We service mechanical tape feeders on surface-mount placement lines and need a replacement shake arm. This is the rocking lever that steps a feeder shaft round to advance component tape and peel its cover. A link swings the arm, and a spring returns it. Seen from the shaft's free end, the anticlockwise stroke must turn the shaft. On the return the arm must run free while the feeder's backstop holds the shaft.

The arm runs in room air above open components, so it must not rust or shed burrs. It is wiped with alcohol and replaced whole.

The feeder fixes these interfaces:

- Shaft: 4 h6, 58 to 64 HRC.
- Link screw: M3 x 0.5, 31 mm from the shaft axis, needing two full turns of thread.
- Spring hook: 0.4 to 0.6 mm wire, 20.3 mm along the line from shaft to link and 3 mm to its anticlockwise side.
- Link and spring attach within 2 mm of the inner thrust washer. Both washers are 16 mm across.
- Fixed post: 4 mm diameter, beside the link plane, centred 15 mm from the shaft. At mid-stroke it lies 76 degrees clockwise from the arm.

| Item | Target or limit |
|---|---|
| Volume | 20,000 a year |
| Stroke and rate | 30 degrees, 600 a minute |
| Torque to shaft | 0.05 N m working, 0.25 N m in a jam |
| Side force, link and spring together | 10 N |
| Lost motion before the shaft turns | 2 degrees at most |
| Drag on return | 3 mN m at most |
| Rock at the link hole, along the shaft | ±0.25 mm |
| Width over thrust faces | 12.4 to 12.6 mm |
| Reach from shaft axis | arm 40 mm, elsewhere 17 mm |
| Mass | 30 g at most |
| Temperature | 0 to 50 °C |

## Design

**Driving one way within two degrees**

The arm has to grip the shaft on one stroke and let go on the other, ten times a second. The jam case sets the strength: 0.25 N m at the shaft is 0.25 / 0.031 = 8 N at the link. I size the arm for the full 10 N side force.

A ratchet is the obvious first idea. To catch within 2 degrees, a single pawl needs 180 teeth. On a 12 mm wheel that is a pitch of π × 12 / 180 = 0.21 mm, too fine to trust in paper dust. A roller clutch has no pitch. Springs hold its rollers against their ramps and the shaft, so they wedge almost at once, and the hardened shaft is already fit to be its inner race.

I buy the clutch as a drawn cup unit, HFL0408 type, 4 x 8 x 8 mm, with six rollers and steel springs for the stroke rate. It is rated at 0.31 N m. It has lips with small gaps instead of rubbing seals, which would add drag.

**Keeping the link from rocking the rollers**

Link and spring pull near the inner washer, off to one side of the clutch. Rollers should carry torque only, so something else must take that force and its tilting moment. A shorter clutch with two separate bushes would do it, but that means three press fits on one axis. The 8 mm unit has a sintered bearing at each end and needs only one.

I set the cup 4 mm below the outer thrust face, which puts the bearing centres 1.5 and 7.5 mm above the inner face. The lever's mid-plane is at 0.75 mm. Ten newtons there loads the nearer bearing with 10 × (7.5 − 0.75) / 6 = 11.25 N, and the other with 1.25 N. Each bearing is 1.2 mm long on a 4.03 mm bore, so the worst mean pressure is 11.25 / (4.03 × 1.2) = 2.3 MPa. The return stroke slides at about 0.02 m/s, so pressure times speed is 0.05 MPa m/s, where oil-soaked iron takes about 1.

A flush cup would be simpler to press, with a plain collar on the tool stopping against the hub face. The drag on return rules that out: the bearings would carry 18 + 8 = 26 N, and at a friction of 0.1 that gives 0.1 × 26 × 2 = 5 mN m, where 3 is allowed. So the collar has a 4 mm nose, which sets the cup to its depth.

**A thin lever and a thick hub**

The cup is thin and takes its size and roundness from whatever it is pressed into, so it needs steel round almost its full 8 mm. The lever needs very little thickness. One piece milled from a 51 x 28 x 12.5 mm block would start at about 17,900 mm³ and finish near 3,300 mm³, which is four-fifths chips. At 20,000 a year I split it into a blanked plate and a turned hub.

The plate is DC01 steel, 1.5 mm thick. The link thread sets that thickness. A 3.3 mm countersink into a 2.5 mm tapping hole takes 0.4 mm, and the remaining 1.1 mm holds 2.2 turns. A 1 mm sheet would hold 1.2.

Strength is not in question. The arm is 10 mm wide and most heavily stressed where the root radius ends, 15.8 mm from the shaft. The stress there is 10 × 15.2 / (1.5 × 10² / 6) = 6 MPa. Even tripled for notches it is 18 MPa, against a fatigue strength of about 100 MPa for DC01.

The spring hole is 2 mm across, which takes the hook's 0.6 mm wire freely. In a plain 10 mm arm it would leave only 1 mm of metal to the edge, less than the sheet thickness and poor for piercing. A lobe of 3 mm radius makes that 2 mm.

The head is 30 mm across. Its 15 mm radius would hit the post, whose near side is 13 mm from the axis. I cut one flat 11 mm from the axis, at 14 degrees to the arm, so that it faces the post at mid-stroke. At 15 degrees either way the gap is 15 × cos 15° − 2 − 11 = 1.5 mm.

The hub is mild steel S235, an unleaded grade because its rim will be riveted. Its boss is 12 mm across and 4 mm high, leaving 2 mm of wall round the bore. Below it a drum, 20 mm across and 7 mm high, gives the plate a broad shoulder to seat square on. Carrying the drum's diameter up to the top would add π × (10² − 6²) × 4 mm³ of steel, or 6.3 g. That would take the arm from 27 g to over 33 g, past the limit.

The clutch seat is reamed straight through at 8 N7, drawn at its low limit of 7.981 mm. It has no shoulder, because the cup must not be pressed against one. The cup's rounded ends leave 6.2 mm of contact, which starts 0.4 mm above the seat's lower end. At a friction of 0.1, the jam torque needs 250 / (0.1 × 4 × π × 8 × 6.2) = 4 MPa of fit pressure. I estimate several times that at the loosest fit, still to be tested.

**Joining them without lash**

Any slip between plate and hub becomes lost motion, and welding would put heat close to the seat. I turn a 12.04 mm spigot on the hub and give it a straight knurl with crests at 12.3 mm. Pressed into a 12 mm reamed hole, the teeth cut their own grooves. There are about 63 teeth at 0.6 mm pitch. With only 0.1 mm of their 0.15 mm bite over the 0.8 mm land, at 200 MPa and a 6 mm radius, they should carry about 6 N m. That is an estimate to test, but the margin is wide.

I don't trust the knurl alone to hold the plate on axially, so the spigot ends in a rim that is riveted into a 90 degree countersink, 13 mm across. The inner washer runs on this face, so the rivet must finish flush. The rim stands 0.3 mm proud beforehand, which gives 35.3 × 0.3 = 10.6 mm³ of metal. The countersink takes 4.5 mm³, and the rest flows inward and closes the rim's bore from 10 to 9.5 mm. The spare covers variation in sheet thickness. The cup starts only 0.5 mm above this face, inside the spigot, which riveting may squeeze. So I leave the seat at 7.8 mm until the rim is riveted, then ream it to size and gauge it.

**Making and assembling**

The plate is pierced and blanked in a progressive die. The hub hole is then reamed and countersunk, the link hole is tapped, and the part is tumbled. Corners in the outline have a 2.5 mm radius. The hub is turned from bar in two chuckings, with the seat's 7.8 mm bore and the outside cut in the same one so that they run true. The reamer later follows that bore.

1. Press the bare hub into the bare plate until the drum seats, and rivet the rim flush. Ream the seat to 8 N7 and wash out the chips.
2. Plug the seat and nickel plate the pair. The link thread is tapped 6G, and the nickel closes it to 6H. Gauge seat and thread, and check squareness.
3. Press in the clutch with the tool's 4 mm nose, marked lip up and locking arrow anticlockwise, until the tool's collar meets the boss.
4. Check on a hardened 4 mm pin that it locks one way and runs free the other.

Plating before the clutch goes in keeps the bath out of its grease and oil.

**Check against the brief**

| Target | Verdict |
|---|---|
| 20,000 a year | Processes suit it; not costed |
| 30 degrees, 600 a minute | No stop on the arm, and the post clears by 1.5 mm; endurance to be tested |
| 0.25 N m in a jam | Clutch rated 0.31 N m; supplier to confirm for the 8 mm unit, fits to be tested |
| 10 N side force | Met: 2.3 MPa in the worse bearing, 6 MPa in the arm |
| Lost motion 2 degrees | To be tested |
| Drag 3 mN m | To be tested: if the full 10 N acted on the return, the bearings would carry 11.25 + 1.25 = 12.5 N, and a friction of 0.1 would give 0.1 × 12.5 × 2 = 2.5 mN m; the rollers' own drag comes on top and must fit in the 0.5 mN m left, so the supplier has to state it |
| Rock ±0.25 mm | Bearing play gives 0.038 / 7.2 × 31 = 0.16 mm; plate squareness must stay within the rest, to be tested |
| Width 12.4 to 12.6 mm | 12.5 mm nominal; the hub's turned 11 mm, sheet thickness, nickel and rivet flushness all add to it, so to be gauged. Sheet 0.1 mm thick would take the whole margin, so it must be bought to ±0.05 mm, which also keeps 2.1 turns of thread |
| Two turns of thread | 2.2 nominal, but only 2.1 in sheet 0.05 mm thin; sheet and countersink depth to be gauged |
| Link and spring within 2 mm of the washer | Met: plate top at 1.5 mm |
| Reach 40 and 17 mm | Met: 36 and 15 mm |
| 30 g | Met: about 27 g |
| 0 to 50 °C | Met: rated −10 to 70 °C |
| No rust or burrs | Lever plate and hub are nickel plated, with tumbled or chamfered edges; the clutch cup and the plugged bore above it are bare steel, which alcohol strips of oil, so rust stays open. Before release the bore must be widened above the cup and plated, and the supplier asked for a rust-protected cup; rust is then to be tested and burrs inspected |

Three more weak spots stay open. The lips leave a 0.25 mm gap round the shaft, so they keep grease in but do not seal, and the arm must be wiped, never dipped in solvent. Oils with extreme-pressure additives make the clutch slip, so the buyer must be asked which oil the feeder gets. The link thread depends on the nickel staying thin, so every batch needs gauging after plating.

design.py (build123d, millimetres) builds the pieces and their assembly, and ends with product, the parts list, where each made piece names the folder of its shop programs. Its other words: bodies: what moves as one, the first standing still; joins: how the copies of a body hold; joints: a tree, each at 0 in the pose drawn; order: each copy with the way it comes from, and how far; show: about six seconds of the product at work; hosted: borne by the machine named in part_of; part_of: the larger machine; yearly: how many are made in a year; spec: the ratings, loads, sizes and flows of such a product.

FILE: design.py
"""Shake arm of a mechanical SMT tape feeder: a lever whose hub steps the feeder's shaft through a roller clutch."""
from build123d import *


# Lever plate: the shaft's axis is z, the arm lies along x
PLATE_T = 1.5
HEAD_D = 30
HEAD_FLAT = 11  # from the axis
HEAD_FLAT_ANGLE = 14  # to the arm
ARM_W = 10
LINK_X = 31
LINK_THREAD = 3  # ISO metric M3 x 0.5 for the link's shoulder screw, 2.2 full turns; tapped 6G, which the nickel closes to 6H
LINK_CSK_D = 3.3
SPRING_AT = (20.3, 3)
SPRING_HOLE_D = 2
LOBE_R = 3  # keeps the web beside the spring hole
CORNER_R = 2.5
EDGE_R = 0.15  # blanked and tumbled edge

# Hub
DRUM_D = 20
DRUM_H = 7
DRUM_CHAMFER = 0.3
BOSS_D = 12
BOSS_H = 4
BOSS_CHAMFER = 0.5
ROOT_R = 0.2
SEAT_D = 7.981  # low limit of 8 N7, reamed right through after riveting: a drawn cup is held by its press fit alone, with no shoulder
SEAT_BORE = 7.8  # before riveting
SEAT_CHAMFER = 0.5
SEAT_DEBURR = 0.2  # at its lower end
DRUM_TOP = PLATE_T + DRUM_H
HUB_TOP = DRUM_TOP + BOSS_H

# Joint between hub and plate: a knurled spigot is pressed in and carries the torque, its riveted rim keeps the plate on
SPIGOT_HOLE_D = 12  # reamed
HOLE_CHAMFER = 0.2  # leads the knurl in and clears the spigot's root
SPIGOT_D = 12.04  # before its straight knurl, whose crests rise to 12.3 and bite into the plate
RIVET_D = 13  # rim spread flush into a 90 degree countersink
RIM_STAND = 0.3  # below the plate before riveting: twice the metal that the countersink takes
RIM_BORE = 10  # before riveting
RELIEF_D = 9.5  # the rim's bore once the spare metal has flowed inward
RELIEF_H = 1
FLARE = 0.3  # cone left by the riveting tool

# Drawn cup roller clutch with a plain bearing at each end, HFL0408 type, 4 x 8 x 8
# It locks when the arm turns anticlockwise, seen from the boss
SHAFT_D = 4  # the feeder's hardened shaft, 4 h6
CUP_D = 8.01  # 8 nominal: sold oversize, it takes its size from the seat
CUP_L = 8
CUP_DEPTH = 4  # below the boss face: brings the bearings near the lever, which halves their drag
CUP_EDGE_R = 0.9
LIP_D = 4.5
LIP_T = 0.4
LIP_EDGE_R = 0.1
BEARING_BORE = 4.03  # with the cup pressed in
BEARING_L = 1.2  # the two bearings take the side load of link and spring, so the rollers carry torque only
ROLLERS = 6
ROLLER_D = 1.5
ROLLER_L = 3.6
CAGE_D = 6.4
CAGE_PLAY = 0.05
RACE_L = CUP_L - 2 * (LIP_T + BEARING_L)
RACE_D = SHAFT_D + 2 * ROLLER_D + CAGE_PLAY  # the unit's wedge ramps and leaf springs are left undrawn
CLUTCH_Z = HUB_TOP - CUP_DEPTH - CUP_L / 2  # its middle
BEARING_Z = [CLUTCH_Z + side * (RACE_L + BEARING_L) / 2 for side in (-1, 1)]

SWING = 30  # degrees a stroke, set by the feeder's linkage
TORQUE = 0.31  # N m, the clutch's rating; peeling the cover tape takes about 0.05

UP = (Align.CENTER, Align.CENTER, Align.MIN)


def plate_outline():
    with BuildSketch() as outline:
        Circle(HEAD_D / 2)
        with Locations(Rot(Z=HEAD_FLAT_ANGLE) * Pos(0, -HEAD_FLAT)):
            Rectangle(HEAD_D, HEAD_D, align=(Align.CENTER, Align.MAX), mode=Mode.SUBTRACT)
        with Locations((LINK_X / 2, 0)):
            SlotCenterToCenter(LINK_X, ARM_W)
        with Locations(SPRING_AT):
            Circle(LOBE_R)
        fillet([v for v in outline.vertices() if v.X < LINK_X - 1 and abs(v.Y) > 1], CORNER_R)  # all but the arm's round end
    return outline.sketch


def make_lever_plate():
    with BuildPart() as plate:
        extrude(plate_outline(), PLATE_T)
        fillet(plate.edges().group_by(Axis.Z)[-1], EDGE_R)
        with Locations((0, 0, PLATE_T)):
            CounterSinkHole(SPIGOT_HOLE_D / 2, SPIGOT_HOLE_D / 2 + HOLE_CHAMFER, counter_sink_angle=90)
        Cone(RIVET_D / 2, RIVET_D / 2 - PLATE_T, PLATE_T, align=UP, mode=Mode.SUBTRACT)  # countersink for the rivet rim
        with Locations((*SPRING_AT, PLATE_T)):
            Hole(SPRING_HOLE_D / 2)
        with Locations((LINK_X, 0, PLATE_T)):
            CounterSinkHole(LINK_THREAD / 2, LINK_CSK_D / 2, counter_sink_angle=90)
    return plate.part


def make_hub(riveted=True):
    """Before riveting, the spigot ends in a straight rim that stands out below the plate, and the seat is not yet reamed."""
    seat_r = (SEAT_D if riveted else SEAT_BORE) / 2
    with BuildPart() as hub:
        with Locations((0, 0, PLATE_T)):
            Cylinder(DRUM_D / 2, DRUM_H, align=UP)
        chamfer(hub.edges().filter_by(GeomType.CIRCLE), DRUM_CHAMFER)
        with Locations((0, 0, DRUM_TOP)):
            Cylinder(BOSS_D / 2, BOSS_H, align=UP)
        chamfer(hub.edges().sort_by(Axis.Z)[-1], BOSS_CHAMFER)
        Cylinder(SPIGOT_D / 2, PLATE_T, align=UP)
        for shoulder in (PLATE_T, DRUM_TOP):
            fillet(hub.edges().filter_by_position(Axis.Z, shoulder, shoulder).sort_by(SortBy.RADIUS)[0], ROOT_R)
        if riveted:
            Cone(RIVET_D / 2, RIVET_D / 2 - PLATE_T, PLATE_T, align=UP)
            Cone(RELIEF_D / 2 + FLARE, RELIEF_D / 2, FLARE, align=UP, mode=Mode.SUBTRACT)
        else:
            extrude(hub.faces().sort_by(Axis.Z)[0], RIM_STAND)
        Cylinder((RELIEF_D if riveted else RIM_BORE) / 2, 2 * RELIEF_H, mode=Mode.SUBTRACT)
        with Locations((0, 0, HUB_TOP)):
            CounterSinkHole(seat_r, SEAT_D / 2 + SEAT_CHAMFER, counter_sink_angle=90)
        chamfer(hub.edges().filter_by_position(Axis.Z, RELIEF_H, RELIEF_H).sort_by(SortBy.RADIUS)[0], SEAT_D / 2 + SEAT_DEBURR - seat_r)
    return hub.part


def make_clutch_cup():
    with BuildPart() as cup:
        Cylinder(CUP_D / 2, CUP_L)
        fillet(cup.edges().filter_by(GeomType.CIRCLE), CUP_EDGE_R)
        Cylinder(RACE_D / 2, CUP_L - 2 * LIP_T, mode=Mode.SUBTRACT)
        fillet(cup.edges(Select.LAST).filter_by(GeomType.CIRCLE), LIP_T)
        Hole(LIP_D / 2)
        fillet(cup.edges(Select.LAST).sort_by(Axis.Z)[-1], LIP_EDGE_R)
    return cup.part


def make_clutch_bearing():
    with BuildPart() as bearing:
        Cylinder(RACE_D / 2, BEARING_L)
        fillet(bearing.edges().filter_by(GeomType.CIRCLE), LIP_T)
        Hole(BEARING_BORE / 2)
    return bearing.part


def make_clutch_rollers():
    with BuildPart() as rollers:
        Cylinder(CAGE_D / 2, RACE_L - 2 * CAGE_PLAY)
        Hole(LIP_D / 2 + CAGE_PLAY)
        with PolarLocations((SHAFT_D + ROLLER_D) / 2, ROLLERS):
            Cylinder(ROLLER_D / 2, ROLLER_L)
    return rollers.part


if __name__ == "__main__":
    assembly = Compound(children=[
        Location((0, 0, 0)) * make_lever_plate(),  # Lever plate-1
        Location((0, 0, 0)) * make_hub(),  # Hub-1
        Location((0, 0, CLUTCH_Z)) * make_clutch_cup(),  # Clutch cup-1
        *[Location((0, 0, z)) * make_clutch_bearing() for z in BEARING_Z],  # Clutch bearing
        Location((0, 0, CLUTCH_Z)) * make_clutch_rollers(),  # Clutch rollers-1
    ])

CLUTCH = "drawn cup roller clutch with plain bearings, HFL0408 type, 4 x 8 x 8, steel springs, 0.31 N m"

product = {
    "name": "SMT feeder shake arm",
    "yearly": 20000,
    "part_of": "SMT tape feeder",
    "pieces": {
        # Plate and hub are riveted bare, then nickel plated as one with the seat plugged
        "Lever plate": {"folder": "lever_plate", "material": "steel DC01", "finish": "nickel"},
        "Hub": {"folder": "hub", "material": "mild steel S235", "finish": "nickel"},  # unleaded, so that it rivets
        "Clutch cup": {"bought": CLUTCH, "material": "case-hardened sheet steel", "finish": "steel", "grams": 0.75},
        "Clutch bearing": {"bought": CLUTCH, "material": "sintered iron, oil-soaked", "finish": "blackened steel", "grams": 0.2},
        "Clutch rollers": {"bought": CLUTCH, "material": "bearing steel 100Cr6 rollers in a nylon cage", "finish": "black plastic", "grams": 0.35},
    },
    "bodies": {"shaft side": ["Clutch rollers-1"], "arm": ["Lever plate-1", "Hub-1", "Clutch cup-1", "Clutch bearing-1", "Clutch bearing-2"]},
    "joins": [["Hub-1", "Lever plate-1", "press"], ["Hub-1", "Lever plate-1", "stake"], ["Clutch cup-1", "Hub-1", "press"]],
    "joints": [{"name": "swing", "type": "hinge", "on": "shaft side", "moves": "arm", "at": [0, 0, CLUTCH_Z], "axis": [0, 0, 1], "hosted": True}],
    "order": [
        {"put": ["Lever plate-1"]},
        {"put": ["Hub-1"], "from": [0, 0, 1], "travel": 5},  # pressed home, riveted, the seat reamed, then the pair is plated
        # The clutch goes in with its marked lip up and its locking arrow pointing anticlockwise
        {"put": ["Clutch cup-1", "Clutch bearing-1", "Clutch bearing-2", "Clutch rollers-1"], "from": [0, 0, 1], "travel": HUB_TOP},
    ],
    "show": [*({"move": {"swing": angle}, "seconds": 0.6} for angle in (-SWING, 0) * 3), {"move": {"swing": -360}, "seconds": 2.4}],
    "spec": {
        "size": [LINK_X + (ARM_W + HEAD_D) / 2, None, HUB_TOP],
        "grams": 27,
        "mates": [
            ["Clutch rollers-1", "shaft 4 h6", [0, 0, CLUTCH_Z + CUP_L / 2], [0, 0, 1]],
            ["Clutch bearing-1", "shaft 4 h6", [0, 0, CLUTCH_Z - CUP_L / 2], [0, 0, -1]],
            ["Lever plate-1", "M3"],
            ["Lever plate-1", "spring hook hole 2", [*SPRING_AT, PLATE_T], [0, 0, 1]],
        ],
        "loads": [
            {"on": "Lever plate-1", "newtons": TORQUE * 1000 / LINK_X, "way": [0, 1, 0], "at": [LINK_X, 0, PLATE_T]},
            {"joint": "swing", "newton_metres": TORQUE},
        ],
        "range_c": [-10, 70],
    },
}
